We are a consumer brand that sells craft tools to hobbyists and schools, and we have our products made under contract.
We want to add a mini desktop laser engraver for names, logos and small pictures on tags, stamps and cards.

1. Volume: 10,000 machines a year.
2. It marks card and soft wood over a field of at least 34 x 34 mm, with dots no more than 0.1 mm apart, and travels at 15 mm/s or faster.
3. It takes work up to 25 mm thick and 0.2 kg. The work rests on a flat surface of at least 80 x 80 mm. Users must be able to keep light pieces from sliding.
4. Users set the focus by hand, without tools.
5. It fits a school shelf: at most 180 wide, 175 deep and 225 mm high. It weighs at most 1.2 kg without its adapter.
6. It runs from our stock wall adapter (12 V, 2 A, barrel plug 5.5 x 2.1 mm) and draws no more than 10 W. Data comes over a USB lead with a type B plug.
7. The person in front can watch the job, with a barrier between their eyes and the scattered laser light.
8. One control starts and stops a job. A stop, or a broken wire to that control, cuts both laser and motion until a new start is given.
9. It works in rooms up to 30 °C, for jobs of up to an hour.
10. Electrical parts can be replaced with ordinary hand tools.
11. The maker is a contract assembler of small goods with its own sheet cutting. It has no moulding tools for anything longer than 100 mm, and its assemblers work with hand drivers only.

---

**What the numbers ask for**

The loads are small. The moving table is about 55 g; with 0.2 kg of work it weighs 0.255 x 9.81 = 2.5 N. At a friction of 0.2 that needs 0.5 N of push. Reaching 20 mm/s in 10 ms adds 0.255 x 0.02 / 0.01 = 0.5 N. I rate each axis at 2 N, with a 3 N peak in a stall.

The hard requirements are the dot pitch, the height under the laser for 25 mm work, and a housing with no large moulds.

**Who moves: work or laser**

| Choice | Option | Result |
|---|---|---|
| Axes | Table moves front to back, laser sideways | Chosen: neither axis carries the other, so one sled design serves both |
| | Laser carried on two stacked axes | The lower axis carries a whole sled, and four motor wires must flex |
| Drive | Screw, 3 mm lead, on the motor shaft | Chosen: 3 / 40 half steps = 0.075 mm a dot |
| | Belt on a 10-tooth, 2 mm pulley | 20 / 40 = 0.5 mm a dot; needs a reducer |
| | Screw, 0.5 mm lead | 15 mm/s needs 1,800 rpm, against 300 |
| Box | Flat plates, tabs and screws | Chosen: needs no forming tools |
| | Moulded shell | Far over the 100 mm mould limit |
| | 1 mm steel sheet | 7.85 kg/m² against 4.76 for 4 mm acrylic |

The table is 102 x 90 mm. With 38 mm of travel it sweeps 128 mm of the 141 mm inside depth, leaving 6.5 mm at each end. The laser's sled stands on an inner wall whose lower edge is 98 mm up. The pad on the table lies at 45 mm, so 25 mm work passes under the wall.

**One sled, used twice**

A stamped steel base, 1 mm thick, carries two ground rods of 2.96 mm, 48 mm apart. The carriage runs on two bronze bushes on the main rod and on a fork on the other. A second pair of bushes would jam if the rods were not quite parallel.

If one rod took the full 2.5 N in the middle of its 80 mm span, it would sag 2.5 x 80³ / (48 x 200,000 x 3.77) = 0.035 mm.

The rod holders have noses that stop the carriage after 38 mm. The axis homes by stalling there, so it has no limit switches.

**Torque at the screw**

The thread's lead angle is about 21 degrees at a radius of 1.25 mm. With grease (friction 0.1, which the sloping flanks raise to 0.115), 2 N takes 2 x 1.25 x tan 27.5° = 1.3 mN m, plus about 0.15 at the pivots. The 15 mm stepper should give 1.5 mN m at 400 rpm. That margin is thin at 2 N but comfortable at the 0.5 to 1 N really needed, while the grease lasts. Once it has gone (friction 0.25), a loaded table takes 1.0 mN m with the follower's drag, and speeding up adds 0.5 x 1.25 x tan 37° = 0.5. That leaves nothing, so the regreasing interval must be set before release.

An acetal follower with three teeth rides in the groove. A leaf spring presses it in and takes out the backlash. The flanks lift the teeth with 0.6 of the thrust, which in a stall beats the spring, so a steel keeper stands 0.1 mm above. The teeth are 0.35 mm deep and cannot jump out.

**Light, focus and heat**

A 450 nm diode of 1 W sits in a brass barrel. The lens has a focal length of 10 mm and rides in a knurled ring on an M9 x 0.5 thread, with a spring against play. Four turns lower the lens by 2 mm and raise the spot 32 mm above the table.

The diode takes 4.5 V x 0.74 A = 3.3 W and sheds about 2.3 W as heat. The finned sink, 25 x 25 x 40 mm, has about 8,000 mm² of surface. At 20 W/m²K under the fan, that is 2.3 / (20 x 0.008) = 14 K over the air. A thermistor beside the diode stops the job at 55 °C.

**A box from flat sheet**

Seven acrylic plates join with 24 M3 screws. Each screw has a tab on either side and a nut in a T-slot. The tabs take the shear and the screw only clamps, at 0.1 N m to spare the acrylic. Mortises are 4.4 mm for sheet of 4 ± 0.2 mm. The sleds' M4 studs have 0.5 mm of play in their plates, which is used to square one axis to the other.

The side plates have windows to save weight: without them the two would weigh 104 g more, against 47 g to spare. Stray light would leave there, so a cover of black polycarbonate, 0.5 mm thick and 8 g, sticks over each. The back window, over five times the fan's opening, still passes the air.

**Pieces, materials and processes**

| Pieces | Material | Process and what it asks |
|---|---|---|
| Frame plates, table, shield, filter tag | Acrylic | Laser cut; every feature goes straight through |
| Table block | Acrylic | Laser cut, then drilled, as its holes are finer than its 6 mm |
| Sled base | Galvanised steel DX51D | Progressive die; reliefs at the bends, pilot holes |
| Follower keeper | Galvanised steel DX51D | Blanked flat |
| Follower spring | Spring steel 301 | Progressive die |
| Carriage | PPS-GF40 | Moulded round its bushes; staggered jaws |
| Rod holder, follower | Acetal | Moulded; draft on the holder |
| Guide rod | Stainless 420 | Cut, hardened, ground |
| Mounting plate | Aluminium 5052-H32 | Blanked, countersunk, anodised |
| Heat sink | Aluminium 6063-T6 | Extruded, so the slits run its full length |
| Diode barrel; focus ring | Brass C360; aluminium 6061-T6 | Turned |
| Table pad | Card | Die cut |
| Focus spring | Stainless steel 304 | Coiled |
| Controller and driver boards | FR4 | Etched and populated |

Bought parts include the steppers with their screws, bushes, fan, button, diode, lens, standoffs, connectors, fasteners, and the die-cut side covers and table foil.

**Wires and the stop**

The controller board stands behind the inner wall, with both ports through the right side. Only the laser's five-wire lead flexes. It is tied to a tongue on the driver board and hangs in a free loop of 130 mm to a clip that is at most about 102 mm away. Each kind of lead has its own number of poles, so a laser plug cannot go into a motor socket.

The button is a changeover switch. A press, a pulled plug or a break in either wire of its closed contact clears a latch, which cuts the 12 V to motors and laser.

**Assembly and service**

1. Build and grease each sled on the bench.
2. Fit one to the floor plate, then its block and table.
3. Fit the controller, the other sled and the laser head to the inner wall.
4. Stick the covers on the side plates. Join floor and wall to the left side, then add the right side, the top with fan and button, and the front.
5. Plug in the leads and close the back.

For service the back plate comes off first and exposes the board and every controller plug. To take the board out, the front, the top and then the right plate must come off too, because the USB socket stands in the right plate's opening. The table's motor is reached by peeling off the pad and undoing the block's four screws and then the follower's two. For the laser's motor the back, front, top, head and follower come off.

**Check against the brief**

| Need | Verdict |
|---|---|
| 10,000 a year | Not shown: the processes suit it, but the hours of cutting and hand assembly have to be worked out with the maker |
| Field 34 x 34 mm | Met: 38 x 38 mm between stops |
| Dots 0.1 mm apart | Met: 0.075 mm |
| 15 mm/s | 20 mm/s by calculation; motor torque to be tested |
| Marks card and soft wood | To be tested |
| Work 25 mm thick | Met: focus reaches 32 mm |
| 0.2 kg | Open: met for work centred between the rods, but not well to the right of them, where the fork can lift |
| Rest 80 x 80 mm, work held | Met: 102 x 90 mm, an anti-slip mat in the kit, and eight notches for rubber bands, which are not supplied. The foil covers the whole pad, as a patch in the middle would leave a 0.2 mm step |
| Focus by hand | To be tested: the ring turns without tools, but only with the shield off and the laser dark, so trial dots must show the focus |
| Size | Met: 160 x 155 x 201 mm over screw heads and button |
| 1.2 kg | To be weighed with the covers that back and top still need: the parts add up to about 1,070 g, and the shield adds about 70 g |
| 12 V, 10 W | To be tested: 0.77 A x 12 = 9.2 W by calculation |
| Adapter and USB plugs | Met: a 5.5 x 2.1 mm jack for 2.5 A and a USB B socket |
| Barrier in front | Shield overlaps the window by 4 mm or more; its filtering and the view of the job through it are to be tested |
| Stop control | Missed in part: the latch is laid out to cut both laser and motion, which is to be tested, but a break in the button's third wire, on the open contact, goes unnoticed at rest. A resistor across that contact, at the button, must carry a small current by which the board senses the wire and clears the latch |
| 30 °C, one hour | To be tested with the openings covered; motors may run 45 K over the room |
| Hand-tool service | Met for motors, fan and button, as spares with their leads on, and for the controller. The wires of driver board and diode are soldered, so both are stocked with the sink as one spare head; changing it takes four screws, a plug and a new cable tie |
| Maker's limits | Mould length met: the longest is about 55 mm. Hand drivers only: met, as nothing is left for the assembler to press or solder. The stamper fits the clinch nuts, the moulder the inserts, and an electronics shop solders the leads and builds the head with its pressed-in diode, at a higher price |

Trade-offs, all of which I accept but the first and the fourth:

- Safety for bystanders is missed: the back and the top vents are open and the shield has no interlock. Stray light from a 1 W beam can leave there, so bystanders need eyewear. These openings must be covered against light, and taking off the shield must switch off the laser. The fan's air, the covers' weight and focusing by trial dots, burnt with the shield on, have to be worked out. The seven plates measure 0.12 m²; 0.2 mm over size, they add 0.12 x 4.76 x 0.2 / 4 = 0.029 kg, which leaves 1,200 - 1,070 - 70 - 29 = 31 g for thin covers and the shield's switch.
- Nothing measures position, so lost steps show only in the picture.
- Rods and screws are open to smoke and need regreasing.
- Heavy work well to the right of the main rod can lift the fork by its 0.27 mm of play. The brief allows such work, so the fork's third jaw needs a spring or less play, unless the buyer agrees to centred work only.
- The barrel's set screw lies behind the mounting plate, so the head must come off to change the diode.

The model that follows does not yet have the covers for back and top, the shield's switch or the button's resistor, and all must be made before its release. So must the change to the fork, unless the buyer agrees to centred work only.

design.py (build123d, millimetres) builds the pieces and their assembly, and ends with product, the parts list, where each made piece names the folder of its shop programs. Its other words: bodies: what moves as one, the first standing still; joins: how the copies of a body hold; joints: a tree, each at 0 in the pose drawn; holds_by: the pair that keeps a setting, or hand, or load; stops: copies that meet at the end of a range; couples: gears, screws, belts and cables; springs: their two ends; cables: drawn only; order: each copy with the way it comes from, and how far; show: about six seconds of the product at work; comes_out: pulls right out; beside: lies by the product; in_place: wound, tied or threaded where it sits; carries: the load of its use; yearly: how many are made in a year; spec: the ratings, loads, sizes and flows of such a product; drives: what moves each axis; tools: tool points with their payload. Part 1 of 3:

FILE: design.py
"""Desktop laser engraver: an acrylic box with two like lead-screw sleds, one under the table (Y), one behind the laser (X)."""

import math

from build123d import *


# ---------------------------------------------------------------- frame
WIDTH, DEPTH, HEIGHT = 160, 149, 199
PLATE, PLATE_SCATTER = 4, 0.2  # black cast acrylic, gauged to plus or minus this before it is cut
INNER_X, INNER_Y = 71.5, DEPTH / 2 - PLATE  # from the middle to the inner faces
FLOOR_Z, TOP_Z = 10, 190  # undersides of the floor plate and the top plate
WALL_Y, WALL_LOW, WALL_HIGH = 38, 98, 188  # the inner wall's front face and its edges
CORNER_R = 1
FOOT_H, FOOT_X, FOOT_Y = 5, 60, 51  # the arch between the feet: height, half width in front and at the side
WINDOW_W, WINDOW_SILL, WINDOW_R = 119, 41, 10
FRONT_WINDOW_TOP = 171
BACK_WINDOW_TOP = 95
SIDE_WINDOW = [(-53, 167), (-53, 57), (-33, 37), (42.5, 37), (42.5, 89), (28.5, 103), (28.5, 148), (9.5, 167)]
SIDE_HOLES, SIDE_HOLE_D = [(-1.5, 171), (-21.5, 33), (34.5, 33)], 3
SIDE_COVER = [(-59, 173), (-59, 54), (-36, 31), (48.5, 31), (48.5, 91.5), (34.5, 105.5), (34.5, 150.5), (12, 173)]  # laps the window by 6 and clears the wall's screws
SIDE_COVER_T = 0.5
TAB, TAB_OFFSET, TAB_PLAY = 4, 7, 2 * PLATE_SCATTER  # a tab on each side of every frame screw
M2_CLEAR, M3_CLEAR, M4_CLEAR = 2.4, 3.4, 4.5
T_CHANNEL, T_DEPTH, T_BRIDGE = 3.2, 9.5, 4  # T-slot for an M3 screw, tightened to 0.1 N m for the acrylic's sake
T_POCKET = (5.8, 2.8)  # takes an ISO 4032 M3 nut
END_JOINTS_Z, END_JOINTS_X, SIDE_JOINTS_Y, WALL_JOINTS_Z = (39.5, 152.5), (-40, 40), (-31.5, 31.5), (112.5, 162)
FAN_Y, FAN_OPENING = -4.5, 38
VENT_NEAR, VENT_SHORT, VENT_FAR_X, VENT_FAR_Y, VENT_R = 32.5, 31, 52.5, 42, 1.5  # four trapezia round the fan
BUTTON_AT, BUTTON_HOLE = (60.5, 57), 16.3
NOTCH_W, NOTCH_H = 10, 12  # cable ways at the inner wall's upper corners
MAGNET_D, MAGNET_H, MAGNET_PLAY = 5, 3, 0.3
MAGNET_X, MAGNET_Z, MAGNET_PITCH = -59.5, 106.5, 140
SHIELD, SHIELD_MAGNET_EDGE = (128, 150, 3), 5

# ---------------------------------------------------------------- sled: X across, Y along the travel, Z up from the base's face
TRAVEL = 38
SHEET, BEND_R = 1, 1
BASE_W, BASE_L, BASE_R = 90, 120, 3
MOUNT_X, MOUNT_Y, SEAT_W = 39, 54, 4.3  # open seats for the four screws
RIM_H, LEFT_RIM, RIGHT_RIM = 5, (-44, 44), (-44, 20)
END_RIM_Y, END_RIM_W, END_RIM_H, END_RECESS = 55.5, 58, 4, 64
OPENING_X, OPENING_L, THROAT_W, THROAT_L = (-35, 30), 76, 34, 105
LIP_X, LIP_EDGE, LIP_L, LIP_H, LIP_SLOT, LIP_SLOT_Y = -34, -25.5, 70, 5, (7, 1.6), 28  # guard along the second rod
PILOT_Y, PILOT_D = 41, 3.5
M2_COLLAR_H, CLINCH_SHANK, CLINCH_BODY = 0.8, (4.2, 0.9), (6.3, 1.5)  # drawn collars for the stepper, M3 clinch nuts for the rods
RELIEF = 1
STANDOFF_D, STANDOFF_H, STANDOFF_STUD, STANDOFF_TAP = 10, 8, 10, 6.5  # M4; screwed to the base with 1 N m, metal on metal
FLANGE_NUT = (10, 0.8, 4.6)  # M4: flange, its edge, height; tightened to 0.3 N m, which is 6 MPa on the acrylic
COLLAR_BORE, COLLAR_D, COLLAR_L = 4.3, 9, 3
DRAFT = 1
ROD_D, ROD_L, ROD_CHAMFER = 2.96, 92.6, 0.3  # runs in bushes of 3
MAIN_X, GUIDE_X, ROD_Z = 26, -22, 5
HOLDER_Y, HOLDER_D, HOLDER_H, HOLDER_BORE = 49, 10, ROD_Z + ROD_D / 2, 3.3
HEEL_AT, CLAMP_GAP, ROD_END_PLAY = 2.6, 0.3, 0.3
NOSE_W, NOSE_L, GROOVE_W = 6, 9.1, 3
PEG_AT, PEG_D, PEG_H, PEG_HOLE = 6.5, 2, 0.9, 2.2  # keeps the holder from turning
WASHER = (3.2, 9, 0.8)  # ISO 7093 M3
BUSH_BORE, BUSH_D, BUSH_L = 3, 6, 4
CARRIAGE_L, CARRIAGE_LEFT, CARRIAGE_WALL, CARRIAGE_R = 42, -18.5, 2, 1
HOUSING_R, HOUSING_L, ROD_WAY = 4.5, 6, 4  # each bush is moulded in between two lips
BUSHES_Y = [s * (CARRIAGE_L - HOUSING_L) / 2 for s in (-1, 1)]
DECK_Z, POST_Z, POST_D, POST_X, POST_Y, POST_FILLET = 9.6, 13.5, 8, 12, 16, 0.6
DECK_OPENING = (20, 16)
JAW_TIP, JAW_W, JAW_T, JAW_PITCH, JAW_PLAY = -24.5, 5, 2, 14, (0.02, 0.25)  # fork on the second rod: weight holds two jaws on it, a third is a keeper
SHUT_OFF = 5  # lean of the parting's steps at the jaws, and of the lower jaw's stem
INSERT_D, INSERT_L = 4, 4
POSTS = [(x, y) for x in (-POST_X, POST_X) for y in (-POST_Y, POST_Y)]
SCREW_X, SCREW_Z, SCREW_D, LEAD = 39, 8, 3, 3  # 40 half steps a turn: 0.075 a dot. Screw, pivot and rods get a PTFE grease that suits plastics
THREAD_DEPTH, THREAD_ROOT, THREAD_MOUTH, THREAD_TURNS = 0.5, 0.7, 1.3, 17
CAN_D, CAN_L, CAN_Y, ROTOR_D = 15, 11, 24, 8
BRACKET_T, BRACKET_X, BRACKET_TIP_Y, PIVOT_D, PIVOT_BUSH_D = 0.8, (32, 44.5), -31, 1.5, 5
MOTOR_SCREWS = [(34.7, -23), (34.7, 16)]
TERMINAL_ANGLE, TERMINAL_BOARD, TERMINAL_PITCH = 50, (8, 7, 1), 1.6
FOLLOWER_Y, FOLLOWER_W, FOLLOWER_SCREW_X, FOLLOWER_SCREW_PITCH = -3, 12, 21, 7
FOOT_L, FOOT_T, ARM_T, ARM_W, PAD_L, PAD_T, PAD_TOP = 7, 1.3, 0.8, 2.5, 6, 0.8, 10.6
TOOTH_L, TOOTH_PLAY, TOOTH_SLANT, LAND_W, LAND_GAP = 1.4, 0.01, 21, 1.4, 0.2
FOLLOWER_PILOT, FOLLOWER_BOSS, FOLLOWER_BOSS_DROP = 1.8, 4.6, 3
FOLLOWER_SCREWS = [(FOLLOWER_SCREW_X, FOLLOWER_Y + s * FOLLOWER_SCREW_PITCH / 2) for s in (-1, 1)]
LEAF_T, LEAF_W, LEAF_R, LEAF_ANGLE, LEAF_FREE = 0.2, 6, 2, 1.2, 4  # bent 4 degrees further than it sits: 0.8 N on the teeth, which a thrust of 0.5 N lifts with 0.3
KEEPER_T, KEEPER_GAP, KEEPER_RIB_L = 0.8, 0.1, 3
KEEPER_Z = DECK_Z + FOOT_T + LEAF_T
LEAF_REACH = (DECK_Z + FOOT_T - PAD_TOP) / math.sin(math.radians(LEAF_ANGLE))
Y_SLED_Z = FLOOR_Z + PLATE + STANDOFF_H + SHEET
X_SLED_Y, X_SLED_Z = WALL_Y - STANDOFF_H - SHEET, 142
MOUNTS = [(x, y) for x in (-MOUNT_X, MOUNT_X) for y in (-MOUNT_Y, MOUNT_Y)]
HOLDERS = [(x, y) for x in (MAIN_X, GUIDE_X) for y in (-HOLDER_Y, HOLDER_Y)]

# ---------------------------------------------------------------- table and head
TABLE, TABLE_R = (102, 90, 2), 4
TABLE_BLOCK, TABLE_HOLE = (36, 44, 6), 5.9  # the heads of the block's screws stand in the table's holes, under the pad
BAND_NOTCH_D, BAND_NOTCH_EDGE = 3.2, 10  # rubber bands that hold the work hook in here
TABLE_PAD_T, FOIL_T = 0.5, 0.2
MOUNTING_PLATE, MOUNTING_PLATE_R, SINK_SCREWS_X = (36, 44, 3), 3, (-5, 5)
TABLE_Z = Y_SLED_Z + POST_Z + TABLE_BLOCK[2]
CSK_D = 6.72  # ISO 10642 M3
SINK, SINK_H, SINK_Z, SINK_BORE, SINK_R = 25, 40, 111, 12, 0.8
SLIT_W, SLIT_DEPTH, SLIT_PITCH, SLITS = 1.2, 3.5, 2.4, 6
SET_SCREW_Z, DRIVER_SCREW_AT, DRIVER_TAP, DRIVER_DRILL = 18.5, 9.5, 5, 7
WELL_AT, WELL_D, WELL_DEPTH, THERMISTOR = (-5, 8.5), 2.5, 16, (2.3, 6)  # the thermistor is potted in the sink, beside the diode
SINK_TAPS_Z = [SET_SCREW_Z, *(X_SLED_Z + x - SINK_Z for x in SINK_SCREWS_X)]
DRIVER_SCREWS = [(s * DRIVER_SCREW_AT, s * DRIVER_SCREW_AT) for s in (-1, 1)]
BARREL_D, BARREL_L, BARREL_FLANGE_D, BARREL_FLANGE_T = 11.96, 24, 14, 1
LENS_THREAD, LENS_PITCH, BARREL_THREAD_L, BARREL_ROOM_L = 9, 0.5, 12, 18  # M9 x 0.5, the usual laser lens thread
DIODE_SEAT, DIODE_SEAT_Z, DIODE_WAY = 5.58, 20.6, 3.8  # TO-56 can, 0.02 tight
DIODE_ENTRY, DIODE_GRIP = 5.7, 1.5  # it drops down the entry, and is pressed only over the grip
DIODE_FLANGE, DIODE_CAN, DIODE_LEG = (5.6, 1.2), (3.55, 2.3), (0.45, 6.5)
RING_D, RING_H, RING_L, RING_Z, RING_BORE = 18, 10, 21, 98.5, 6.2
RING_RELIEF_D, RING_RELIEF_L, LENS_SEAT_D, LENS_SEAT_L = 8, 1.5, 7.1, 1.7
CHAMFER = 0.4
LENS_D, LENS_EDGE, LENS_R, LENS_CONIC = 7, 1.2, 5.25, -0.7  # asphere, n 1.525: it passes 84% of the beam and blurs the spot by under 0.05
BARREL_Z = SINK_Z - BARREL_FLANGE_T
SPRING_D, SPRING_WIRE, SPRING_COILS, SPRING_FREE = 8, 0.5, 6, 19.5
SPRING_L = BARREL_Z + BARREL_ROOM_L - RING_Z - RING_L

# ---------------------------------------------------------------- electrics
BOARD_T, BOARD_R = 1.6, 1.5
BOARD, BOARD_AT, BOARD_LIFT = (96, 56), (71, 114), 3  # x and z of its corner at the ports
BOARD_HOLES, BOARD_HOLE_D = [(x, y) for x in (21, 91) for y in (5, 51)], 3.2
BOARD_Y = WALL_Y + PLATE + BOARD_LIFT
USB_AT, USB_SHELL, USB_FRONT = (10.7, 21), (16.3, 12, 10.9), 15  # USB B socket: first pins, shell, pins to mouth
USB_LEGS = [(-x, y, 0.92) for x in (0, 2) for y in (-1.25, 1.25)] + [(-4.71, y, 2.33) for y in (-6.02, 6.02)]
JACK_AT, JACK_BODY, JACK_FRONT, JACK_AXIS, JACK_HOLE = (13.5, 41.5), (14.5, 9, 11), 13.7, 6.5, 11  # 5.5 x 2.1 barrel socket; the hole takes the plug's grip
USB_PLAY = 0.6  # a side, for the scatter of wall, mortise, spacer and board
JACK_LEGS, JACK_SLOT = [(0, 0, 90), (-6, 0, 90), (-3, -4.7, 0)], (3, 1)
PH_PITCH, PH_HOLE, PH_RIM, PH_W, PH_H, PH_WALL, PH_FLOOR, PH_OFFSET, PH_PLUG_TOP = 2, 0.75, 1.95, 4.5, 6, 0.5, 1.5, -0.55, 8  # JST PH
PH_GRIP = 0.04  # the plug is this much longer than its socket's hollow
# Poles, place and angle. Each kind of lead has its own number of poles, so that no plug fits another kind's socket.
SOCKETS = {"X motor": (4, 88, 37, 90), "Y motor": (4, 88, 19, 90), "laser": (5, 74, 50, 0), "fan": (2, 46, 50, 0), "button": (3, 34, 50, 0)}
DRIVER_LIFT, DRIVER_STUD, DRIVER_STANDOFF_AF, DRIVER_STANDOFF_TAP = 5, 3, 4, 3.5
DRIVER_HOLE_D, DRIVER_SOCKET = 2.2, (5, 3, -8.5, 0)
DRIVER_GAP = 0.4  # between the driver board's rear edge and the mounting plate
TONGUE_W, TONGUE_END, TIE_Y, TIE_NECK = 10, -27, -23, 7  # the head's lead is tied down on a tongue of the driver board
TIE_W, TIE_T, TIE_HEAD = 2.5, 1, (5, 4.7, 3.6)
DIODE_PADS, DIODE_PAD_HOLE = [(-9.5, 0.5), (-9.5, 4.7)], 0.85
THERMISTOR_PADS, THERMISTOR_PAD_HOLE = [(-6.8, 9.5), (-3.2, 9.5)], 0.6
DRIVER_Z = SINK_Z + SINK_H + DRIVER_LIFT
FAN, FAN_T, FAN_PITCH, FAN_HOLE, FAN_BORE, FAN_HUB, FAN_BLADES, FAN_STRUTS, FAN_STRUT = 40, 10, 32, 3.5, 37.4, 21, 7, 3, (3.8, 2)
FAN_SCREWS = [(x, FAN_Y + y) for x in (-FAN_PITCH / 2, FAN_PITCH / 2) for y in (-FAN_PITCH / 2, FAN_PITCH / 2)]
BUTTON_D, BUTTON_L, BEZEL_D, BEZEL_H, CAP_D, CAP_TOP, BUTTON_STROKE, BUTTON_TAGS = 16, 13, 19, 2.5, 12.5, 7, 2, (3, 4)
WIRE_D, WIRE_HELD, WIRE_BEND_R = 1.1, 1, 4  # tie and clips squeeze the wires to the second size
CLIP, HEAD_CLIP_AT, FLOOR_CLIP_Y = (8, 12, 1), (18, 180), 43  # cable clips on the left plate and the floor plate
IN_CLIP = CLIP[2] + WIRE_HELD / 2

# ---------------------------------------------------------------- the kit beside the machine
TAG, TAG_HOLE, TAG_R = (50, 26, 3), 5, 2
WOOD_BLOCK, WOOD_SQUARE, CARD, MAT, MANUAL = (27, 26, 10), (49, 48, 2), (72, 82, 0.5), (77, 103, 0.2), (130, 134, 1.5)
MAT_PAD, MAT_PAD_R, PIP_D, PIP_H, PIP_PITCH = (68, 100, 0.8), 20, 1.8, 0.3, 3.5
ADAPTER, ADAPTER_NOSE_AT, ADAPTER_NOSE_L, ADAPTER_SEAM_X = (30, 75, 42), 22, 9, -3
BLADE, BLADE_PITCH = (16, 6.4, 1.5), 12.7  # NEMA 1-15
EURO_BODY, EURO_PITCH, EURO_WAIST, EURO_SLOT_DEPTH = (29, 35, 14), 19, 27, 18  # EN 50075 Europlug

# Head diameter, head height and key of the screws; across flats and height of the nuts.
CAP_HEADS = {3: (5.5, 3, 2.5)}
PAN_HEADS = {2: (4, 1.6), 2.2: (4.2, 1.83), 3: (5.6, 2.4), 4: (8, 3.1)}
BUTTON_HEAD = (5.7, 1.65, 2)  # ISO 7380 M3
NUTS = {3: (5.5, 2.4), 4: (7, 3.2)}

ON = (Align.CENTER, Align.CENTER, Align.MIN)
UNDER = (Align.CENTER, Align.CENTER, Align.MAX)
CUT = Mode.SUBTRACT
FLIP, ALONG = Rot(180, 0, 0), Rot(-90, 0, 0)
UP, DOWN, LEFT, RIGHT, FRONT, BACK = (0, 0, 1), (0, 0, -1), (-1, 0, 0), (1, 0, 0), (0, -1, 0), (0, 1, 0)


def span(x0, x1, y0, y1):
    """A rectangle by its edges."""
    with BuildSketch() as sketch:
        with Locations(((x0 + x1) / 2, (y0 + y1) / 2)):
            Rectangle(abs(x1 - x0), abs(y1 - y0))
    return sketch.sketch


def turned(points):
    """The half section of a round piece, from (radius, height) corners."""
    with BuildSketch(Plane.XZ) as sketch:
        Polygon(*points, align=None)
    return sketch.sketch


# ================================================================ frame
def tabs():
    with BuildSketch() as sketch:
        with Locations((-TAB_OFFSET, PLATE / 2), (TAB_OFFSET, PLATE / 2)):
            Rectangle(TAB, PLATE)
    return sketch.sketch


def t_slot():
    with BuildSketch() as sketch:
        Rectangle(T_CHANNEL, T_DEPTH, align=(Align.CENTER, Align.MAX))
        with Locations((0, -T_BRIDGE)):
            Rectangle(*T_POCKET, align=(Align.CENTER, Align.MAX))
    return sketch.sketch


def mortises():
    with BuildSketch() as sketch:
        Circle(M3_CLEAR / 2)
        with Locations((-TAB_OFFSET, 0), (TAB_OFFSET, 0)):
            Rectangle(TAB + TAB_PLAY, PLATE + TAB_PLAY)
    return sketch.sketch


def arch(half):
    with BuildSketch() as sketch:
        Trapezoid(2 * half, FOOT_H, 45, align=(Align.CENTER, Align.MIN))
    return sketch.sketch


def edge_joints(half, along):
    """Joints on a plate's left and right edges, each facing outward."""
    return [Location((s * half, v, 0), -90 * s) for s in (-1, 1) for v in along]


def end_plate(window_top):
    with BuildSketch() as sketch:
        RectangleRounded(WIDTH, HEIGHT, CORNER_R, align=(Align.CENTER, Align.MIN))
        add(arch(FOOT_X), mode=CUT)
        with Locations((0, WINDOW_SILL)):
            RectangleRounded(WINDOW_W, window_top - WINDOW_SILL, WINDOW_R, align=(Align.CENTER, Align.MIN), mode=CUT)
        with Locations(*edge_joints(INNER_X + PLATE / 2, END_JOINTS_Z), *[Pos(x, TOP_Z + PLATE / 2) for x in END_JOINTS_X]):
            add(mortises(), mode=CUT)
    return sketch.sketch


def make_front_plate():
    with BuildPart() as plate:
        with BuildSketch():
            add(end_plate(FRONT_WINDOW_TOP))
            with Locations((MAGNET_X, MAGNET_Z)), GridLocations(0, MAGNET_PITCH, 1, 2):
                Circle((MAGNET_D + MAGNET_PLAY) / 2, mode=CUT)
        extrude(amount=PLATE)
    return plate.part


def make_back_plate():
    with BuildPart() as plate:
        extrude(end_plate(BACK_WINDOW_TOP), amount=PLATE)
    return plate.part


def side_plate():
    with BuildSketch() as window:
        Polygon(*SIDE_WINDOW, align=None)
        fillet(window.vertices(), CORNER_R)
    with BuildSketch() as sketch:
        Rectangle(2 * INNER_Y, TOP_Z, align=(Align.CENTER, Align.MIN))
        add(arch(FOOT_Y), mode=CUT)
        add(window.sketch, mode=CUT)
        with Locations(*edge_joints(INNER_Y, END_JOINTS_Z), *[Pos(y, TOP_Z) for y in SIDE_JOINTS_Y]):
            add(tabs())
            add(t_slot(), mode=CUT)
        with Locations(*[Pos(y, FLOOR_Z + PLATE / 2) for y in SIDE_JOINTS_Y], *[Location((WALL_Y + PLATE / 2, z, 0), 90) for z in WALL_JOINTS_Z]):
            add(mortises(), mode=CUT)
        with Locations(*SIDE_HOLES):
            Circle(SIDE_HOLE_D / 2, mode=CUT)
    return sketch.sketch


def make_side_cover():
    """It sticks over a side plate's window and holes, against stray light."""
    with BuildPart() as cover:
        with BuildSketch() as outline:
            Polygon(*SIDE_COVER, align=None)
            fillet(outline.vertices(), CORNER_R)
        extrude(amount=SIDE_COVER_T)
    return cover.part


def make_left_plate():
    with BuildPart() as plate:
        extrude(side_plate(), amount=PLATE)
    return plate.part


def make_right_plate():
    with BuildPart() as plate:
        with BuildSketch():
            add(side_plate())
            with Locations((BOARD_Y + BOARD_T + USB_SHELL[2] / 2, BOARD_AT[1] + USB_AT[1])):
                Rectangle(USB_SHELL[2] + 2 * USB_PLAY, USB_SHELL[1] + 2 * USB_PLAY, mode=CUT)
            with Locations((BOARD_Y + BOARD_T + JACK_AXIS, BOARD_AT[1] + JACK_AT[1])):
                Circle(JACK_HOLE / 2, mode=CUT)
        extrude(amount=PLATE)
    return plate.part


def vent(far):
    with BuildSketch() as sketch:
        long = VENT_SHORT / 2 + far - VENT_NEAR
        Polygon((VENT_NEAR, -VENT_SHORT / 2), (far, -long), (far, long), (VENT_NEAR, VENT_SHORT / 2), align=None)
        fillet(sketch.vertices(), VENT_R)
    return sketch.sketch


def make_top_plate():
    with BuildPart() as plate:
        with BuildSketch():
            Rectangle(WIDTH, 2 * INNER_Y)
            with Locations(*[Location((x, s * INNER_Y, 0), 90 - 90 * s) for s in (-1, 1) for x in END_JOINTS_X]):
                add(tabs())
                add(t_slot(), mode=CUT)
            with Locations(*edge_joints(INNER_X + PLATE / 2, SIDE_JOINTS_Y)):
                add(mortises(), mode=CUT)
            with Locations((0, FAN_Y)):
                Circle(FAN_OPENING / 2, mode=CUT)
                with PolarLocations(0, 2):
                    add(vent(VENT_FAR_X), mode=CUT)
                with PolarLocations(0, 2, 90):
                    add(vent(VENT_FAR_Y), mode=CUT)
            with Locations(*FAN_SCREWS):
                Circle(M3_CLEAR / 2, mode=CUT)
            with Locations(BUTTON_AT):
                Circle(BUTTON_HOLE / 2, mode=CUT)
        extrude(amount=PLATE)
    return plate.part


def make_floor_plate():
    with BuildPart() as plate:
        with BuildSketch():
            Rectangle(2 * INNER_X, 2 * INNER_Y - TAB_PLAY)
            with Locations(*edge_joints(INNER_X, SIDE_JOINTS_Y)):
                add(tabs())
                add(t_slot(), mode=CUT)
            with Locations(*MOUNTS):
                Circle(M4_CLEAR / 2, mode=CUT)  # the play squares Y to X
        extrude(amount=PLATE)
    return plate.part


def make_inner_wall():
    with BuildPart() as plate:
        with BuildSketch():
            add(span(-INNER_X, INNER_X, WALL_LOW, WALL_HIGH))
            with Locations((-INNER_X, WALL_HIGH), (INNER_X, WALL_HIGH)):
                RectangleRounded(2 * NOTCH_W, 2 * NOTCH_H, 2, mode=CUT)
            with Locations(*edge_joints(INNER_X, WALL_JOINTS_Z)):
                add(tabs())
                add(t_slot(), mode=CUT)
            with Locations(*[(y, X_SLED_Z + x) for x, y in MOUNTS]):
                Circle(M4_CLEAR / 2, mode=CUT)
            with Locations(*[(BOARD_AT[0] - x, BOARD_AT[1] + y) for x, y in BOARD_HOLES]):
                Circle(M3_CLEAR / 2, mode=CUT)
        extrude(amount=PLATE)
    return plate.part


def make_shield():
    with BuildPart() as shield:
        with BuildSketch():
            RectangleRounded(*SHIELD[:2], 2)
            with Locations((SHIELD_MAGNET_EDGE - SHIELD[0] / 2, 0)), GridLocations(0, MAGNET_PITCH, 1, 2):
                Circle((MAGNET_D + MAGNET_PLAY) / 2, mode=CUT)
        extrude(amount=SHIELD[2])
    return shield.part


# ================================================================ sled
def rim(length, height, shelf=0):
    """A flange that leaves the sheet's face at the origin toward +X and is bent up; a shelf is bent on from its top."""
    with BuildPart() as part:
        with BuildSketch(Plane.XZ) as section:
            inner, outer = BEND_R, BEND_R + SHEET
            top = [(shelf, height - SHEET), (shelf, height)] if shelf else [(outer, height)]
            Polygon((0, -SHEET), (outer, -SHEET), *[(outer, height - SHEET)] * bool(shelf), *top, (inner, height), (inner, 0), (0, 0), align=None)
            bends = [((outer, -SHEET), outer), ((inner, 0), inner)] + [((inner, height), outer), ((outer, height - SHEET), inner)] * bool(shelf)
            for corner, radius in bends:
                fillet(section.vertices().sort_by_distance((*corner, 0))[0], radius)
        extrude(amount=length / 2, both=True)
    return part.part


def base_blank():
    """The flat part of the sled base, with a root for each flange."""
    with BuildSketch() as sketch:
        RectangleRounded(BASE_W, BASE_L, BASE_R)
        for s in (-1, 1):
            add(span(-END_RECESS / 2, END_RECESS / 2, s * (END_RIM_Y - RELIEF), s * BASE_L), mode=CUT)
            add(span(-END_RIM_W / 2, END_RIM_W / 2, 0, s * END_RIM_Y))
        with BuildSketch(mode=CUT) as opening:
            add(span(*OPENING_X, -OPENING_L / 2, OPENING_L / 2))
            Rectangle(THROAT_W, THROAT_L)
            fillet(opening.vertices(), CORNER_R)
        add(span(OPENING_X[0], LIP_X, -LIP_L / 2, LIP_L / 2))
        for x, y in MOUNTS:
            with Locations((x, y)):
                Circle(SEAT_W / 2, mode=CUT)
            add(span(x - SEAT_W / 2, x + SEAT_W / 2, y, math.copysign(BASE_L, y)), mode=CUT)
    return sketch.sketch


PILOTS = [(x, y) for x in (-MOUNT_X, MOUNT_X) for y in (-PILOT_Y, PILOT_Y)]
PEGS = [(x, y - math.copysign(PEG_AT, y)) for x, y in HOLDERS]
LIP_SLOT_X = LIP_EDGE - 1.8 - LIP_SLOT[1] / 2


def make_sled_base():
    with BuildPart() as base:
        extrude(base_blank(), amount=-SHEET)
        for side, (y0, y1) in ((-1, LEFT_RIM), (1, RIGHT_RIM)):
            with Locations(Location((side * BASE_W / 2, (y0 + y1) / 2, 0), 90 - 90 * side)):
                add(rim(y1 - y0, RIM_H))
        with Locations(*[Location((0, s * END_RIM_Y, -SHEET), 90 * s) * Rot(180, 0, 0) for s in (-1, 1)]):
            add(rim(END_RIM_W, END_RIM_H - SHEET))
        with Locations((LIP_X, 0)):
            add(rim(LIP_L, LIP_H, LIP_EDGE - LIP_X))
        with Locations(*MOTOR_SCREWS):
            Cylinder((2 + SHEET) / 2, SHEET + M2_COLLAR_H, align=UNDER)
            Hole(2 / 2)  # M2
        with Locations(*HOLDERS):
            Hole(CLINCH_SHANK[0] / 2)
        with Locations(*PILOTS):
            Hole(PILOT_D / 2)
        with Locations(*PEGS):
            Hole(PEG_HOLE / 2)
        with BuildSketch(Plane.XY.offset(LIP_H)):
            with Locations((LIP_SLOT_X, -LIP_SLOT_Y), (LIP_SLOT_X, LIP_SLOT_Y)):
                SlotOverall(*LIP_SLOT, rotation=90)
        extrude(amount=-SHEET, mode=CUT)
    return base.part


def make_guide_rod():
    with BuildPart() as rod:
        Cylinder(ROD_D / 2, ROD_L)
        chamfer(rod.edges().filter_by(GeomType.CIRCLE), ROD_CHAMFER)
    return rod.part


def make_rod_holder():
    """The rod stands proud of its groove, so the washer bears on the rod and on a heel behind the screw. The nose is the axis' hard stop."""
    with BuildPart() as holder:
        with BuildSketch():
            Circle(HOLDER_D / 2)
            add(span(-NOSE_W / 2, NOSE_W / 2, 0, NOSE_L))
        extrude(amount=HOLDER_H, taper=DRAFT)
        extrude(Pos(0, 0, HOLDER_H) * span(-HOLDER_D, HOLDER_D, -HEEL_AT, NOSE_L), amount=-CLAMP_GAP, mode=CUT)
        with Locations((0, PEG_AT, 0)):
            Cylinder(PEG_D / 2, PEG_H, align=UNDER)
        with BuildSketch(Plane.XZ.offset(ROD_L / 2 - HOLDER_Y + ROD_END_PLAY)):
            with Locations((0, HOLDER_H - ROD_D)):
                SlotOverall(2 * HOLDER_H, GROOVE_W, rotation=90, align=(Align.MIN, Align.CENTER))
        extrude(amount=-NOSE_L, mode=CUT)
        Cone(HOLDER_BORE / 2, HOLDER_BORE / 2 + 0.07, HOLDER_H, align=ON, mode=CUT)
    return holder.part


CARRIAGE_RIGHT = MAIN_X + HOUSING_R
UPPER_JAWS = [(JAW_TIP, CARRIAGE_LEFT + 1, y - JAW_W / 2, y + JAW_W / 2) for y in (-JAW_PITCH / 2, JAW_PITCH / 2)]
LOWER_JAW = (JAW_TIP, CARRIAGE_LEFT + CARRIAGE_WALL, -JAW_W / 2, JAW_W / 2)
UPPER_GAP, LOWER_GAP = (ROD_D / 2 + play for play in JAW_PLAY)
UPPER_LEAN, LOWER_LEAN = (gap * math.tan(math.radians(SHUT_OFF)) for gap in (UPPER_GAP, LOWER_GAP))


def carriage_room():
    """The hollow under the deck, less the bush housings, the rib and the bosses."""
    with BuildPart() as room:
        with BuildSketch():
            half = CARRIAGE_L / 2
            add(span(CARRIAGE_LEFT + CARRIAGE_WALL, CARRIAGE_RIGHT - CARRIAGE_WALL, CARRIAGE_WALL - half, half - CARRIAGE_WALL))
            for s in (-1, 1):
                add(span(MAIN_X - HOUSING_R, CARRIAGE_RIGHT, s * (half - HOUSING_L), s * half), mode=CUT)
            add(span(FOLLOWER_SCREW_X - 0.7, FOLLOWER_SCREW_X + 0.7, -half, half), mode=CUT)
            with Locations(*FOLLOWER_SCREWS):
                Circle(FOLLOWER_BOSS / 2, mode=CUT)
        extrude(amount=DECK_Z - ROD_Z - CARRIAGE_WALL)
    return room.part


def rod_way():
    """The rod's way from bush to bush, through the inner lips; it is open below."""
    with BuildPart() as way:
        with BuildSketch(Plane.XZ):
            with Locations((MAIN_X, ROD_WAY / 2)):
                SlotOverall(3 * HOUSING_R, ROD_WAY, rotation=-90, align=(Align.MIN, Align.CENTER))
        extrude(amount=BUSHES_Y[1] - BUSH_L / 2, both=True)
    return way.part


def make_carriage():
    """Z = 0 is the level of the rods."""
    deck, half = DECK_Z - ROD_Z, CARRIAGE_L / 2
    with BuildPart() as housing:
        with BuildSketch():
            Rectangle(2 * HOUSING_R, HOUSING_L)
        extrude(amount=-HOUSING_R - 1, taper=DRAFT)
        Cylinder(HOUSING_R - 0.1, 2 * HOUSING_L, rotation=(90, 0, 0), mode=Mode.INTERSECT)
    with BuildPart() as carriage:
        with BuildSketch() as plan:
            add(span(CARRIAGE_LEFT, CARRIAGE_RIGHT, -half, half))
            fillet(plan.vertices().group_by(Axis.X)[0], CARRIAGE_R + CARRIAGE_WALL)
        extrude(amount=deck, taper=DRAFT)
        add(carriage_room(), mode=CUT)
        with Locations(*[(MAIN_X, s * (half - HOUSING_L / 2)) for s in (-1, 1)]):
            add(housing.part)
        for jaw in UPPER_JAWS:
            extrude(Pos(0, 0, UPPER_GAP) * span(*jaw), amount=JAW_T)
        extrude(Pos(0, 0, -LOWER_GAP) * span(*LOWER_JAW), amount=-JAW_T, taper=DRAFT)
        with BuildSketch(Plane.YZ.offset(CARRIAGE_LEFT)):
            Trapezoid(JAW_W + 2 * LOWER_LEAN, LOWER_GAP, 90 - SHUT_OFF, rotation=180, align=(Align.CENTER, Align.MIN))
        extrude(amount=CARRIAGE_WALL)
        with BuildSketch(Plane.XY.offset(deck)):
            with Locations(*POSTS):
                Circle(POST_D / 2)
        extrude(amount=POST_Z - DECK_Z, taper=DRAFT)
        fillet([e for e in carriage.edges().filter_by(GeomType.CIRCLE) if e.is_closed and abs(e.center().Z - deck) < 0.01], POST_FILLET)
        with BuildSketch():
            with Locations(*FOLLOWER_SCREWS):
                Circle(FOLLOWER_BOSS / 2)
        extrude(amount=-FOLLOWER_BOSS_DROP, taper=DRAFT)
        with Locations(*POSTS):
            Hole(INSERT_D / 2)
        with Locations(*FOLLOWER_SCREWS):
            Hole(FOLLOWER_PILOT / 2)
        with BuildSketch(Plane.XY.offset(deck)):
            RectangleRounded(*DECK_OPENING, 3)
        extrude(amount=-CARRIAGE_WALL, mode=CUT)
        with Locations(*[Pos(MAIN_X, y) * ALONG for y in BUSHES_Y]):
            Cylinder(BUSH_D / 2, BUSH_L, mode=CUT)
            Cylinder(ROD_WAY / 2, HOUSING_L, mode=CUT)
        add(rod_way(), mode=CUT)
    return carriage.part


def make_follower():
    """Origin between the two screws, on the carriage's deck. Three teeth ride in the screw's groove, a land at each end keeps it level, and two ribs stand under the keeper."""
    reach, top, crest = SCREW_X - FOLLOWER_SCREW_X, PAD_TOP - DECK_Z, SCREW_Z + SCREW_D / 2 - DECK_Z
    tip, root = crest - THREAD_DEPTH + 0.15, top - PAD_T
    flank = lambda z: THREAD_MOUTH / 2 - TOOTH_PLAY + (z - crest) * (THREAD_MOUTH - THREAD_ROOT) / 2 / THREAD_DEPTH
    with BuildPart() as tooth:
        with BuildSketch(Plane.YZ):
            Polygon((-flank(tip), tip), (flank(tip), tip), (flank(root), root), (-flank(root), root), align=None)
        extrude(amount=TOOTH_L / 2, both=True, dir=(1, math.tan(math.radians(TOOTH_SLANT)), 0))
    with BuildPart() as follower:
        Box(FOOT_L, FOLLOWER_W, FOOT_T, align=ON)
        with Locations(*[(reach / 2, s * (FOLLOWER_W - ARM_W) / 2, top) for s in (-1, 1)]):
            Box(reach, ARM_W, ARM_T, align=UNDER)
        with Locations((reach, 0, top)):
            Box(PAD_L, FOLLOWER_W, PAD_T, align=UNDER)
        with Locations(*[(reach, s * (FOLLOWER_W - LAND_W) / 2, crest + LAND_GAP) for s in (-1, 1)]):
            Box(PAD_L / 2, LAND_W, PAD_T, align=ON)
        with Locations((reach, 0, top)), GridLocations(0, FOLLOWER_W - ARM_W, 1, 2):
            Box(KEEPER_RIB_L, ARM_W, KEEPER_Z - KEEPER_GAP - PAD_TOP, align=ON)
        with Locations((reach, 0, 0)), GridLocations(0, LEAD, 1, 3):
            add(tooth.part)
        with GridLocations(0, FOLLOWER_SCREW_PITCH, 1, 2):
            Hole(M2_CLEAR / 2)
    return follower.part


def make_follower_spring():
    """Origin between the two screws, on the follower's foot."""
    slope = math.radians(LEAF_ANGLE)
    along, out = Vector(math.cos(slope), -math.sin(slope)), Vector(math.sin(slope), math.cos(slope))
    with BuildPart() as spring:
        with BuildSketch():
            Rectangle(FOOT_L, FOLLOWER_W)
            with GridLocations(0, FOLLOWER_SCREW_PITCH, 1, 2):
                Circle(M2_CLEAR / 2, mode=CUT)
        extrude(amount=LEAF_T)
        with BuildSketch(Plane.XZ):
            with BuildLine():
                centre = Vector(FOOT_L / 2 + LEAF_T, -LEAF_R)
                low, high = centre + out * LEAF_R, centre + out * (LEAF_R + LEAF_T)
                Polyline((centre.X, 0), (FOOT_L / 2, 0), (FOOT_L / 2, LEAF_T), (centre.X, LEAF_T))
                RadiusArc((centre.X, LEAF_T), high, LEAF_R + LEAF_T)
                Polyline(high, high + along * LEAF_REACH, low + along * LEAF_REACH, low)
                RadiusArc((centre.X, 0), low, LEAF_R)
            make_face()
        extrude(amount=LEAF_W / 2, both=True)
    return spring.part


KEEPER_END = SCREW_X - FOLLOWER_SCREW_X + KEEPER_RIB_L / 2


def make_follower_keeper():
    """Origin between the two screws. It clamps the leaf's foot up to the bend, and keeps the teeth in the groove when the axis homes."""
    with BuildPart() as keeper:
        with BuildSketch() as outline:
            add(span(-FOOT_L / 2, KEEPER_END, -FOLLOWER_W / 2, FOLLOWER_W / 2))
            fillet(outline.vertices(), CORNER_R)
        extrude(amount=KEEPER_T)
        with GridLocations(0, FOLLOWER_SCREW_PITCH, 1, 2):
            Hole(M2_CLEAR / 2)
    return keeper.part


def make_stepper():
    """Can, U bracket and bushes of the bought stepper; the origin lies on the sled base, under the screw's axis."""
    face = CAN_Y - BRACKET_T
    with BuildPart() as motor:
        with BuildSketch():
            add(span(BRACKET_X[0] - SCREW_X, BRACKET_X[1] - SCREW_X, BRACKET_TIP_Y, CAN_Y))
            with Locations(*[(x - SCREW_X, y) for x, y in MOTOR_SCREWS]):
                Circle(M2_CLEAR / 2, mode=CUT)
        extrude(amount=BRACKET_T)
        for y, radius in ((CAN_Y, CAN_D / 2), (BRACKET_TIP_Y + BRACKET_T, PIVOT_BUSH_D)):
            with BuildSketch(Plane.XZ.offset(-y)):
                add(span(-PIVOT_BUSH_D, PIVOT_BUSH_D, 0, SCREW_Z))
                with Locations((0, SCREW_Z)):
                    Circle(radius)
            extrude(amount=BRACKET_T)
        with Locations(Location((0, 0, SCREW_Z), (-90, 0, 0))):
            for z, d, length in ((CAN_Y, CAN_D, CAN_L), (CAN_Y + CAN_L, PIVOT_BUSH_D + 1, 1), (BRACKET_TIP_Y - 1, PIVOT_BUSH_D, BRACKET_T + 2)):
                with Locations((0, 0, z)):
                    Cylinder(d / 2, length, align=ON)
            with Locations((0, 0, CAN_Y + 1.5)):
                Cylinder(ROTOR_D / 2 + 0.2, CAN_L - 3, align=ON, mode=CUT)
            with Locations((0, 0, face)):
                Cylinder(SCREW_D / 2 + 0.02, CAN_L + BRACKET_T, align=ON, mode=CUT)
            with Locations((0, 0, BRACKET_TIP_Y)):
                Cylinder(PIVOT_D / 2 + 0.02, BRACKET_T + 1, align=ON, mode=CUT)
    return motor.part


TERMINALS = Location((0, CAN_Y + CAN_L / 2, SCREW_Z), (0, 90 - TERMINAL_ANGLE, 0)) * Pos(0, 0, CAN_D / 2)


def make_stepper_terminals():
    with BuildPart() as terminals:
        Box(*TERMINAL_BOARD, align=ON)
        with Locations((0, 0, TERMINAL_BOARD[2])), GridLocations(TERMINAL_PITCH, 0, 4, 1):
            Box(1, 2, 0.6, align=ON)
    return terminals.part


def make_lead_screw():
    """Rotor and screw of the bought stepper, along Z; right-handed."""
    crest, start = SCREW_D / 2, FOLLOWER_Y - LEAD * (THREAD_TURNS // 2 + 0.25)
    mouth = THREAD_MOUTH / 2 + 0.1 * (THREAD_MOUTH - THREAD_ROOT) / 2 / THREAD_DEPTH
    with BuildPart() as groove:
        section = turned([(crest - THREAD_DEPTH, -THREAD_ROOT / 2), (crest + 0.1, -mouth), (crest + 0.1, mouth), (crest - THREAD_DEPTH, THREAD_ROOT / 2)])
        sweep(section, path=Edge.make_helix(LEAD, LEAD, crest), is_frenet=True)
    with BuildPart() as screw:
        shoulder = BRACKET_TIP_Y + BRACKET_T + 1.05
        revolve(turned([(0, BRACKET_TIP_Y), (PIVOT_D / 2, BRACKET_TIP_Y), (PIVOT_D / 2, shoulder), (crest, shoulder), (crest, CAN_Y + 1.7), (ROTOR_D / 2, CAN_Y + 1.7),
                        (ROTOR_D / 2, CAN_Y + CAN_L - 1.7), (crest, CAN_Y + CAN_L - 1.7), (crest, CAN_Y + CAN_L), (0, CAN_Y + CAN_L)]), Axis.Z)
        for turn in range(THREAD_TURNS):
            add(Pos(0, 0, start + turn * LEAD) * groove.part, mode=CUT)
    return screw.part


# ================================================================ table and head
def table_outline():
    with BuildSketch() as sketch:
        RectangleRounded(*TABLE[:2], TABLE_R)
        for x, y in ((TABLE[0], TABLE[1] - 2 * BAND_NOTCH_EDGE), (TABLE[0] - 2 * BAND_NOTCH_EDGE, TABLE[1])):
            with GridLocations(x, y, 2, 2):
                Circle(BAND_NOTCH_D / 2, mode=CUT)
    return sketch.sketch


def make_table():
    with BuildPart() as table:
        extrude(table_outline(), amount=TABLE[2])
        with Locations(*POSTS):
            Hole(TABLE_HOLE / 2)
    return table.part


def table_block_blank():
    return slab(TABLE_BLOCK, MOUNTING_PLATE_R)


def make_table_block():
    """It lifts the table over the stepper. Its screws are tightened to 0.1 N m; their heads square the table to the axis."""
    with BuildPart() as block:
        add(table_block_blank())
        with Locations(*POSTS):
            Hole(M3_CLEAR / 2)
    return block.part


def make_table_pad():
    with BuildPart() as pad:
        extrude(table_outline(), amount=TABLE_PAD_T)
    return pad.part


def make_table_foil():
    """It covers the whole pad, so that the work lies flat."""
    with BuildPart() as foil:
        extrude(table_outline(), amount=FOIL_T)
    return foil.part


def make_mounting_plate():
    """Z = 0 faces the X carriage; the heat sink is screwed to it from behind."""
    with BuildPart() as plate:
        with BuildSketch():
            RectangleRounded(*MOUNTING_PLATE[:2], MOUNTING_PLATE_R)
        extrude(amount=MOUNTING_PLATE[2])
        with Locations(*[Pos(x, y, MOUNTING_PLATE[2]) for x, y in POSTS], *[Pos(x, 0) * FLIP for x in SINK_SCREWS_X]):
            CounterSinkHole(M3_CLEAR / 2, CSK_D / 2, counter_sink_angle=90)
    return plate.part


def sink_section():
    with BuildSketch() as sketch:
        RectangleRounded(SINK, SINK, SINK_R)
        with PolarLocations(SINK / 2, 3, 180, 270), GridLocations(0, SLIT_PITCH, 1, SLITS):
            SlotOverall(2 * SLIT_DEPTH, SLIT_W, mode=CUT)
    return sketch.sketch


def make_heat_sink():
    with BuildPart() as sink:
        extrude(sink_section(), amount=SINK_H)
        Hole(SINK_BORE / 2)
        Cone(SINK_BORE / 2 + CHAMFER, SINK_BORE / 2, CHAMFER, align=ON, mode=CUT)
        with Locations(*[Location((0, SINK / 2, z), (-90, 0, 0)) for z in SINK_TAPS_Z]):
            Cylinder(3 / 2, SINK / 2, align=UNDER, mode=CUT)  # M3
        with Locations(*[(x, y, SINK_H) for x, y in DRIVER_SCREWS]):
            Cylinder(2 / 2, DRIVER_TAP, align=UNDER, mode=CUT)  # M2
            Cylinder(1.6 / 2, DRIVER_DRILL, align=UNDER, mode=CUT)
        with Locations((*WELL_AT, SINK_H)):
            Hole(WELL_D / 2, WELL_DEPTH)
    return sink.part


def make_diode_barrel():
    out, flange, thread, core = BARREL_D / 2, BARREL_FLANGE_D / 2, LENS_THREAD / 2, (LENS_THREAD - LENS_PITCH) / 2
    with BuildPart() as barrel:
        revolve(turned([(thread + 0.2, 0), (flange, 0), (flange, BARREL_FLANGE_T), (out, BARREL_FLANGE_T), (out, BARREL_L - CHAMFER), (out - CHAMFER, BARREL_L),
                        (DIODE_ENTRY / 2 + CHAMFER, BARREL_L), (DIODE_ENTRY / 2, BARREL_L - CHAMFER), (DIODE_ENTRY / 2, DIODE_SEAT_Z + DIODE_GRIP + CHAMFER),
                        (DIODE_SEAT / 2, DIODE_SEAT_Z + DIODE_GRIP), (DIODE_SEAT / 2, DIODE_SEAT_Z), (DIODE_WAY / 2, DIODE_SEAT_Z),
                        (DIODE_WAY / 2, BARREL_ROOM_L), (core, BARREL_ROOM_L), (core, BARREL_THREAD_L), (thread, BARREL_THREAD_L), (thread, 0.2)]), Axis.Z)
    return barrel.part


def make_focus_ring():
    """The knob is knurled."""
    knob, thread, relief, bore, seat = RING_D / 2, LENS_THREAD / 2, RING_RELIEF_D / 2, RING_BORE / 2, LENS_SEAT_D / 2
    with BuildPart() as ring:
        revolve(turned([(bore, 0), (knob - CHAMFER, 0), (knob, CHAMFER), (knob, RING_H - CHAMFER), (knob - CHAMFER, RING_H), (relief, RING_H), (relief, RING_H + RING_RELIEF_L),
                        (thread, RING_H + RING_RELIEF_L), (thread, RING_L - CHAMFER), (thread - CHAMFER, RING_L), (seat, RING_L), (seat, RING_L - LENS_SEAT_L), (bore, RING_L - LENS_SEAT_L)]), Axis.Z)
    return ring.part


def make_focus_spring():
    return tube(SPRING_D - 2 * SPRING_WIRE, SPRING_D, SPRING_L)


def sag(radius):
    return radius**2 / (LENS_R + math.sqrt(LENS_R**2 - (1 + LENS_CONIC) * radius**2))


def make_lens():
    """The aspheric face, the end of an ellipsoid, looks down at the work; its apex is the origin."""
    with BuildPart() as lens:
        with BuildSketch(Plane.XZ):
            Ellipse(LENS_R / math.sqrt(1 + LENS_CONIC), LENS_R / (1 + LENS_CONIC), align=(Align.CENTER, Align.MIN))
            add(span(0, LENS_D / 2, -1, sag(LENS_D / 2) + LENS_EDGE), mode=Mode.INTERSECT)
        revolve(axis=Axis.Z)
    return lens.part


def make_thermistor():
    with BuildPart() as bead:
        Cylinder(THERMISTOR[0] / 2, THERMISTOR[1], align=ON)
        fillet(bead.edges().filter_by(GeomType.CIRCLE), 0.6)
    return bead.part


def make_laser_diode():
    with BuildPart() as diode:
        Cylinder(DIODE_FLANGE[0] / 2, DIODE_FLANGE[1], align=ON)
        Cylinder(DIODE_CAN[0] / 2, DIODE_CAN[1], align=UNDER)
        with GridLocations(0, 2, 1, 2):
            Cylinder(DIODE_LEG[0] / 2, DIODE_FLANGE[1] + DIODE_LEG[1], align=ON)
    return diode.part


# ================================================================ electrics
def socket_place(socket):
    return Location((*socket[1:3], BOARD_T), socket[3])


def socket_holes(socket):
    with BuildSketch() as sketch:
        with Locations(Location((*socket[1:3], 0), socket[3])), GridLocations(PH_PITCH, 0, socket[0], 1):
            Circle(PH_HOLE / 2)
    return sketch.sketch


def controller_outline():
    with BuildSketch() as sketch:
        RectangleRounded(*BOARD, BOARD_R, align=Align.MIN)
    return sketch.sketch


def make_controller_board():
    with BuildPart() as board:
        with BuildSketch():
            add(controller_outline())
            with Locations(*BOARD_HOLES):
                Circle(BOARD_HOLE_D / 2, mode=CUT)
            for socket in SOCKETS.values():
                add(socket_holes(socket), mode=CUT)
            for x, y, d in USB_LEGS:
                with Locations((USB_AT[0] + x, USB_AT[1] + y)):
                    Circle(d / 2, mode=CUT)
            with Locations(*[Location((JACK_AT[0] + x, JACK_AT[1] + y, 0), angle) for x, y, angle in JACK_LEGS]):
                SlotOverall(*JACK_SLOT, mode=CUT)
        extrude(amount=BOARD_T)
    return board.part


def driver_outline():
    middle = DRIVER_SOCKET[1]
    with BuildSketch() as sketch:
        add(span(-SINK / 2, SINK / 2, -SINK / 2, SINK / 2 - DRIVER_GAP))
        add(span(middle - TONGUE_W / 2, middle + TONGUE_W / 2, TONGUE_END, 0))
        fillet(sketch.vertices(), BOARD_R)
        with Locations((middle, TIE_Y)), GridLocations(TONGUE_W, 0, 2, 1):
            RectangleRounded(TONGUE_W - TIE_NECK, TIE_W + 1.2, 0.6, mode=CUT)
    return sketch.sketch


def make_driver_board():
    with BuildPart() as board:
        with BuildSketch():
            add(driver_outline())
            with Locations(*DRIVER_SCREWS):
                Circle(DRIVER_HOLE_D / 2, mode=CUT)
            with Locations(*DIODE_PADS):
                Circle(DIODE_PAD_HOLE / 2, mode=CUT)
            with Locations(*THERMISTOR_PADS):
                Circle(THERMISTOR_PAD_HOLE / 2, mode=CUT)
            add(socket_holes(DRIVER_SOCKET), mode=CUT)
        extrude(amount=BOARD_T)
    return board.part


def ph_length(poles):
    return (poles - 1) * PH_PITCH + 2 * PH_RIM


def ph_socket(poles):
    with BuildPart() as socket:
        with Locations((0, PH_OFFSET, 0)):
            Box(ph_length(poles), PH_W, PH_H, align=ON)
            with Locations((0, 0, PH_FLOOR)):
                Box(ph_length(poles) - 2 * PH_WALL, PH_W - 2 * PH_WALL, PH_H, align=ON, mode=CUT)
                Box(ph_length(poles) - 2 * PH_RIM, PH_W / 2, PH_H, align=(Align.CENTER, Align.MIN, Align.MIN), mode=CUT)  # keyway
        with GridLocations(PH_PITCH, 0, poles, 1):
            Cylinder(0.3, BOARD_T + 1.4, align=UNDER)
    return socket.part


def ph_plug(poles):
    with BuildPart() as plug:
        with Locations((0, PH_OFFSET, PH_FLOOR)):
            Box(ph_length(poles) - 2 * PH_WALL + PH_GRIP, PH_W - 2 * PH_WALL, PH_H - PH_FLOOR, align=ON)
            Box(ph_length(poles) - 2 * PH_RIM, PH_W / 2, PH_H - PH_FLOOR, align=(Align.CENTER, Align.MIN, Align.MIN))  # key
        with Locations((0, PH_OFFSET, PH_H)):
            Box(ph_length(poles), PH_W, PH_PLUG_TOP - PH_H, align=ON)
    return plug.part


def make_usb_socket():
    """USB type B; the origin lies between pins 1 and 2, the mouth looks toward -X."""
    with BuildPart() as socket:
        with Locations((-USB_FRONT, 0, 0)):
            Box(*USB_SHELL, align=(Align.MIN, Align.CENTER, Align.MIN))
        with BuildSketch(Plane.YZ.offset(-USB_FRONT)) as mouth:
            with Locations((0, USB_SHELL[2] / 2)):
                Rectangle(8.45, 7.78)
                chamfer(mouth.vertices().group_by(Axis.Y)[-1], 1.4)
                Rectangle(5.6, 3.2, mode=CUT)
        extrude(amount=8.9, mode=CUT)
        for x, y, d in USB_LEGS:
            with Locations((x, y, 0.5)):
                Cylinder(d / 3, BOARD_T + 1.9, align=UNDER)
    return socket.part


def make_power_socket():
    """The origin is the centre pin's leg, the mouth looks toward -X."""
    length, width, height = JACK_BODY
    with BuildPart() as socket:
        with Locations((-JACK_FRONT, 0, 0)):
            Box(3.5, width, height, align=(Align.MIN, Align.CENTER, Align.MIN))
            Box(length, width, JACK_AXIS, align=(Align.MIN, Align.CENTER, Align.MIN))
        with Locations(Location((-JACK_FRONT, 0, JACK_AXIS), (0, 90, 0))):
            Cylinder(4, length, align=ON)
            Cylinder(3.2, 9.5, align=ON, mode=CUT)
            with Locations((0, 0, 1)):
                Cylinder(1, 9, align=ON)
        with Locations(*[Location((x, y, 1), angle) for x, y, angle in JACK_LEGS]):
            Box(2.4, 0.5, BOARD_T + 2.4, align=UNDER)
    return socket.part


def make_fan_frame():
    with BuildPart() as frame:
        with BuildSketch():
            RectangleRounded(FAN, FAN, 3.4)
            Circle(FAN_BORE / 2, mode=CUT)
            with GridLocations(FAN_PITCH, FAN_PITCH, 2, 2):
                Circle(FAN_HOLE / 2, mode=CUT)
        extrude(amount=FAN_T)
        with BuildSketch():
            Circle(FAN_HUB / 2)
            with PolarLocations(0, FAN_STRUTS, -90):
                Rectangle(FAN_BORE / 2 + 0.5, FAN_STRUT[0], align=(Align.MIN, Align.CENTER))
        extrude(amount=FAN_STRUT[1])
    return frame.part

def make_fan_rotor():
    low, high, tip = FAN_STRUT[1] + 0.4, FAN_T - 0.5, FAN_BORE / 2 - 0.6
    with BuildPart() as blade:
        for radius, lean in ((FAN_HUB / 2 - 0.6, math.radians(48)), (tip + 2, math.radians(28))):
            half = 0.47 * (high - low - 0.8) / math.sin(lean)
            with BuildSketch(Plane((radius, 0, (low + high) / 2), (0, math.cos(lean), math.sin(lean)), (1, 0, 0))):
                with BuildLine():
                    ThreePointArc((-half, 0), (0, half * 0.14 + 0.8), (half, 0))
                    ThreePointArc((half, 0), (0, half * 0.14), (-half, 0))
                make_face()
        loft()
        with Locations((0, 0, low)):
            Cylinder(tip, high - low, align=ON, mode=Mode.INTERSECT)
    with BuildPart() as rotor:
        with Locations((0, 0, low)):
            Cylinder(FAN_HUB / 2, high - low, align=ON)
        fillet(rotor.edges().group_by(Axis.Z)[-1], 0.8)
        with PolarLocations(0, FAN_BLADES):
            add(blade.part)
        with Locations((0, 0, high)):
            Hole(1, 0.4)
    return rotor.part


def make_button_body():
    """Z = 0 is the panel's face."""
    with BuildPart() as body:
        Cylinder(BEZEL_D / 2, BEZEL_H, align=ON)
        fillet(body.edges().group_by(Axis.Z)[-1], 1.8)
        Cylinder(BUTTON_D / 2, BUTTON_L, align=UNDER)
        with Locations((0, 0, -BUTTON_STROKE)):
            Cylinder(CAP_D / 2 + 0.1, CAP_TOP, align=ON, mode=CUT)
        with Locations((0, 0, -BUTTON_L)), GridLocations(0, BUTTON_TAGS[0], 1, 3):
            Box(2.8, 0.5, BUTTON_TAGS[1], align=UNDER)
    return body.part


def make_button_cap():
    with BuildPart() as cap:
        Cylinder(CAP_D / 2, CAP_TOP, align=ON)
        fillet(cap.edges().group_by(Axis.Z)[-1], 0.8)
    return cap.part


# ================================================================ standard parts
def tube(bore, outside, length):
    with BuildPart() as part:
        with BuildSketch():
            Circle(outside / 2)
            Circle(bore / 2, mode=CUT)
        extrude(amount=length)
    return part.part


def shank(d, length):
    with BuildPart() as part:
        Cylinder(d / 2, length, align=UNDER)
        chamfer(part.edges().group_by(Axis.Z)[0], 0.12 * d)
    return part.part


def key_socket(across, depth):
    with BuildPart() as part:
        with BuildSketch():
            RegularPolygon(across / 2, 6, major_radius=False)
        extrude(amount=-depth)
    return part.part


def cap_screw(d, length):
    head, high, key = CAP_HEADS[d]
    with BuildPart() as screw:
        Cylinder(head / 2, high, align=ON)
        chamfer(screw.edges().group_by(Axis.Z)[-1], 0.3)
        add(shank(d, length))
        add(Pos(0, 0, high) * key_socket(key, 0.55 * high), mode=CUT)
    return screw.part


def pan_screw(d, length, point=0):
    head, high = PAN_HEADS[d]
    with BuildPart() as screw:
        Cylinder(head / 2, high, align=ON)
        fillet(screw.edges().group_by(Axis.Z)[-1], 0.55 * high)
        add(shank(d, length - point) if not point else Pos(0, 0, point - length) * Solid.make_cylinder(d / 2, length - point))
        if point:
            with Locations((0, 0, -length)):
                Cone(0.2, d / 2, point, align=ON)
        with Locations((0, 0, high)), PolarLocations(0, 2, 0, 180):
            Box(0.55 * head, 0.13 * head, 0.55 * high, align=UNDER, mode=CUT)
    return screw.part


def button_screw(length):
    head, high, key = BUTTON_HEAD
    with BuildPart() as screw:
        with BuildSketch(Plane.XZ):
            with BuildLine():
                Polyline((0.2 * head, high), (0, high), (0, 0), (head / 2, 0), (head / 2, 0.25))
                RadiusArc((0.2 * head, high), (head / 2, 0.25), head / 2)
            make_face()
        revolve(axis=Axis.Z)
        add(shank(3, length))
        add(Pos(0, 0, high) * key_socket(key, 0.65 * high), mode=CUT)
    return screw.part


def countersunk_screw(length):
    with BuildPart() as screw:
        Cone(3 / 2, CSK_D / 2, (CSK_D - 3) / 2, align=UNDER)
        add(shank(3, length))
        add(key_socket(2, 1.3), mode=CUT)
    return screw.part


def set_screw(length):
    with BuildPart() as screw:
        add(shank(3, length))
        add(key_socket(1.5, 1.5), mode=CUT)
    return screw.part


def nut(d, across, high):
    with BuildPart() as part:
        with BuildSketch():
            RegularPolygon(across / 2, 6, major_radius=False)
        extrude(amount=high)
        corner, edge = across / math.sqrt(3) + 0.01, min(0.14 * high, 0.5)
        revolve(turned([(d / 2, 0), (across / 2 - 0.01, 0), (corner, edge), (corner, high - edge), (across / 2 - 0.01, high), (d / 2, high)]), Axis.Z, mode=Mode.INTERSECT)
    return part.part


def make_flange_nut():
    flange, edge, high = FLANGE_NUT
    across = NUTS[4][0]
    with BuildPart() as part:
        add(nut(4, across, high))
        revolve(turned([(4 / 2, 0), (flange / 2, 0), (flange / 2, edge), (across / 2 - 0.2, 2 * edge), (4 / 2, 2 * edge)]), Axis.Z)
    return part.part


def standoff(section, high, d, stud, tapped):
    """Male below z = 0, female above."""
    with BuildPart() as part:
        extrude(section, amount=high)
        add(shank(d, stud))
        with Locations((0, 0, high)):
            Hole(d / 2, tapped)
    return part.part
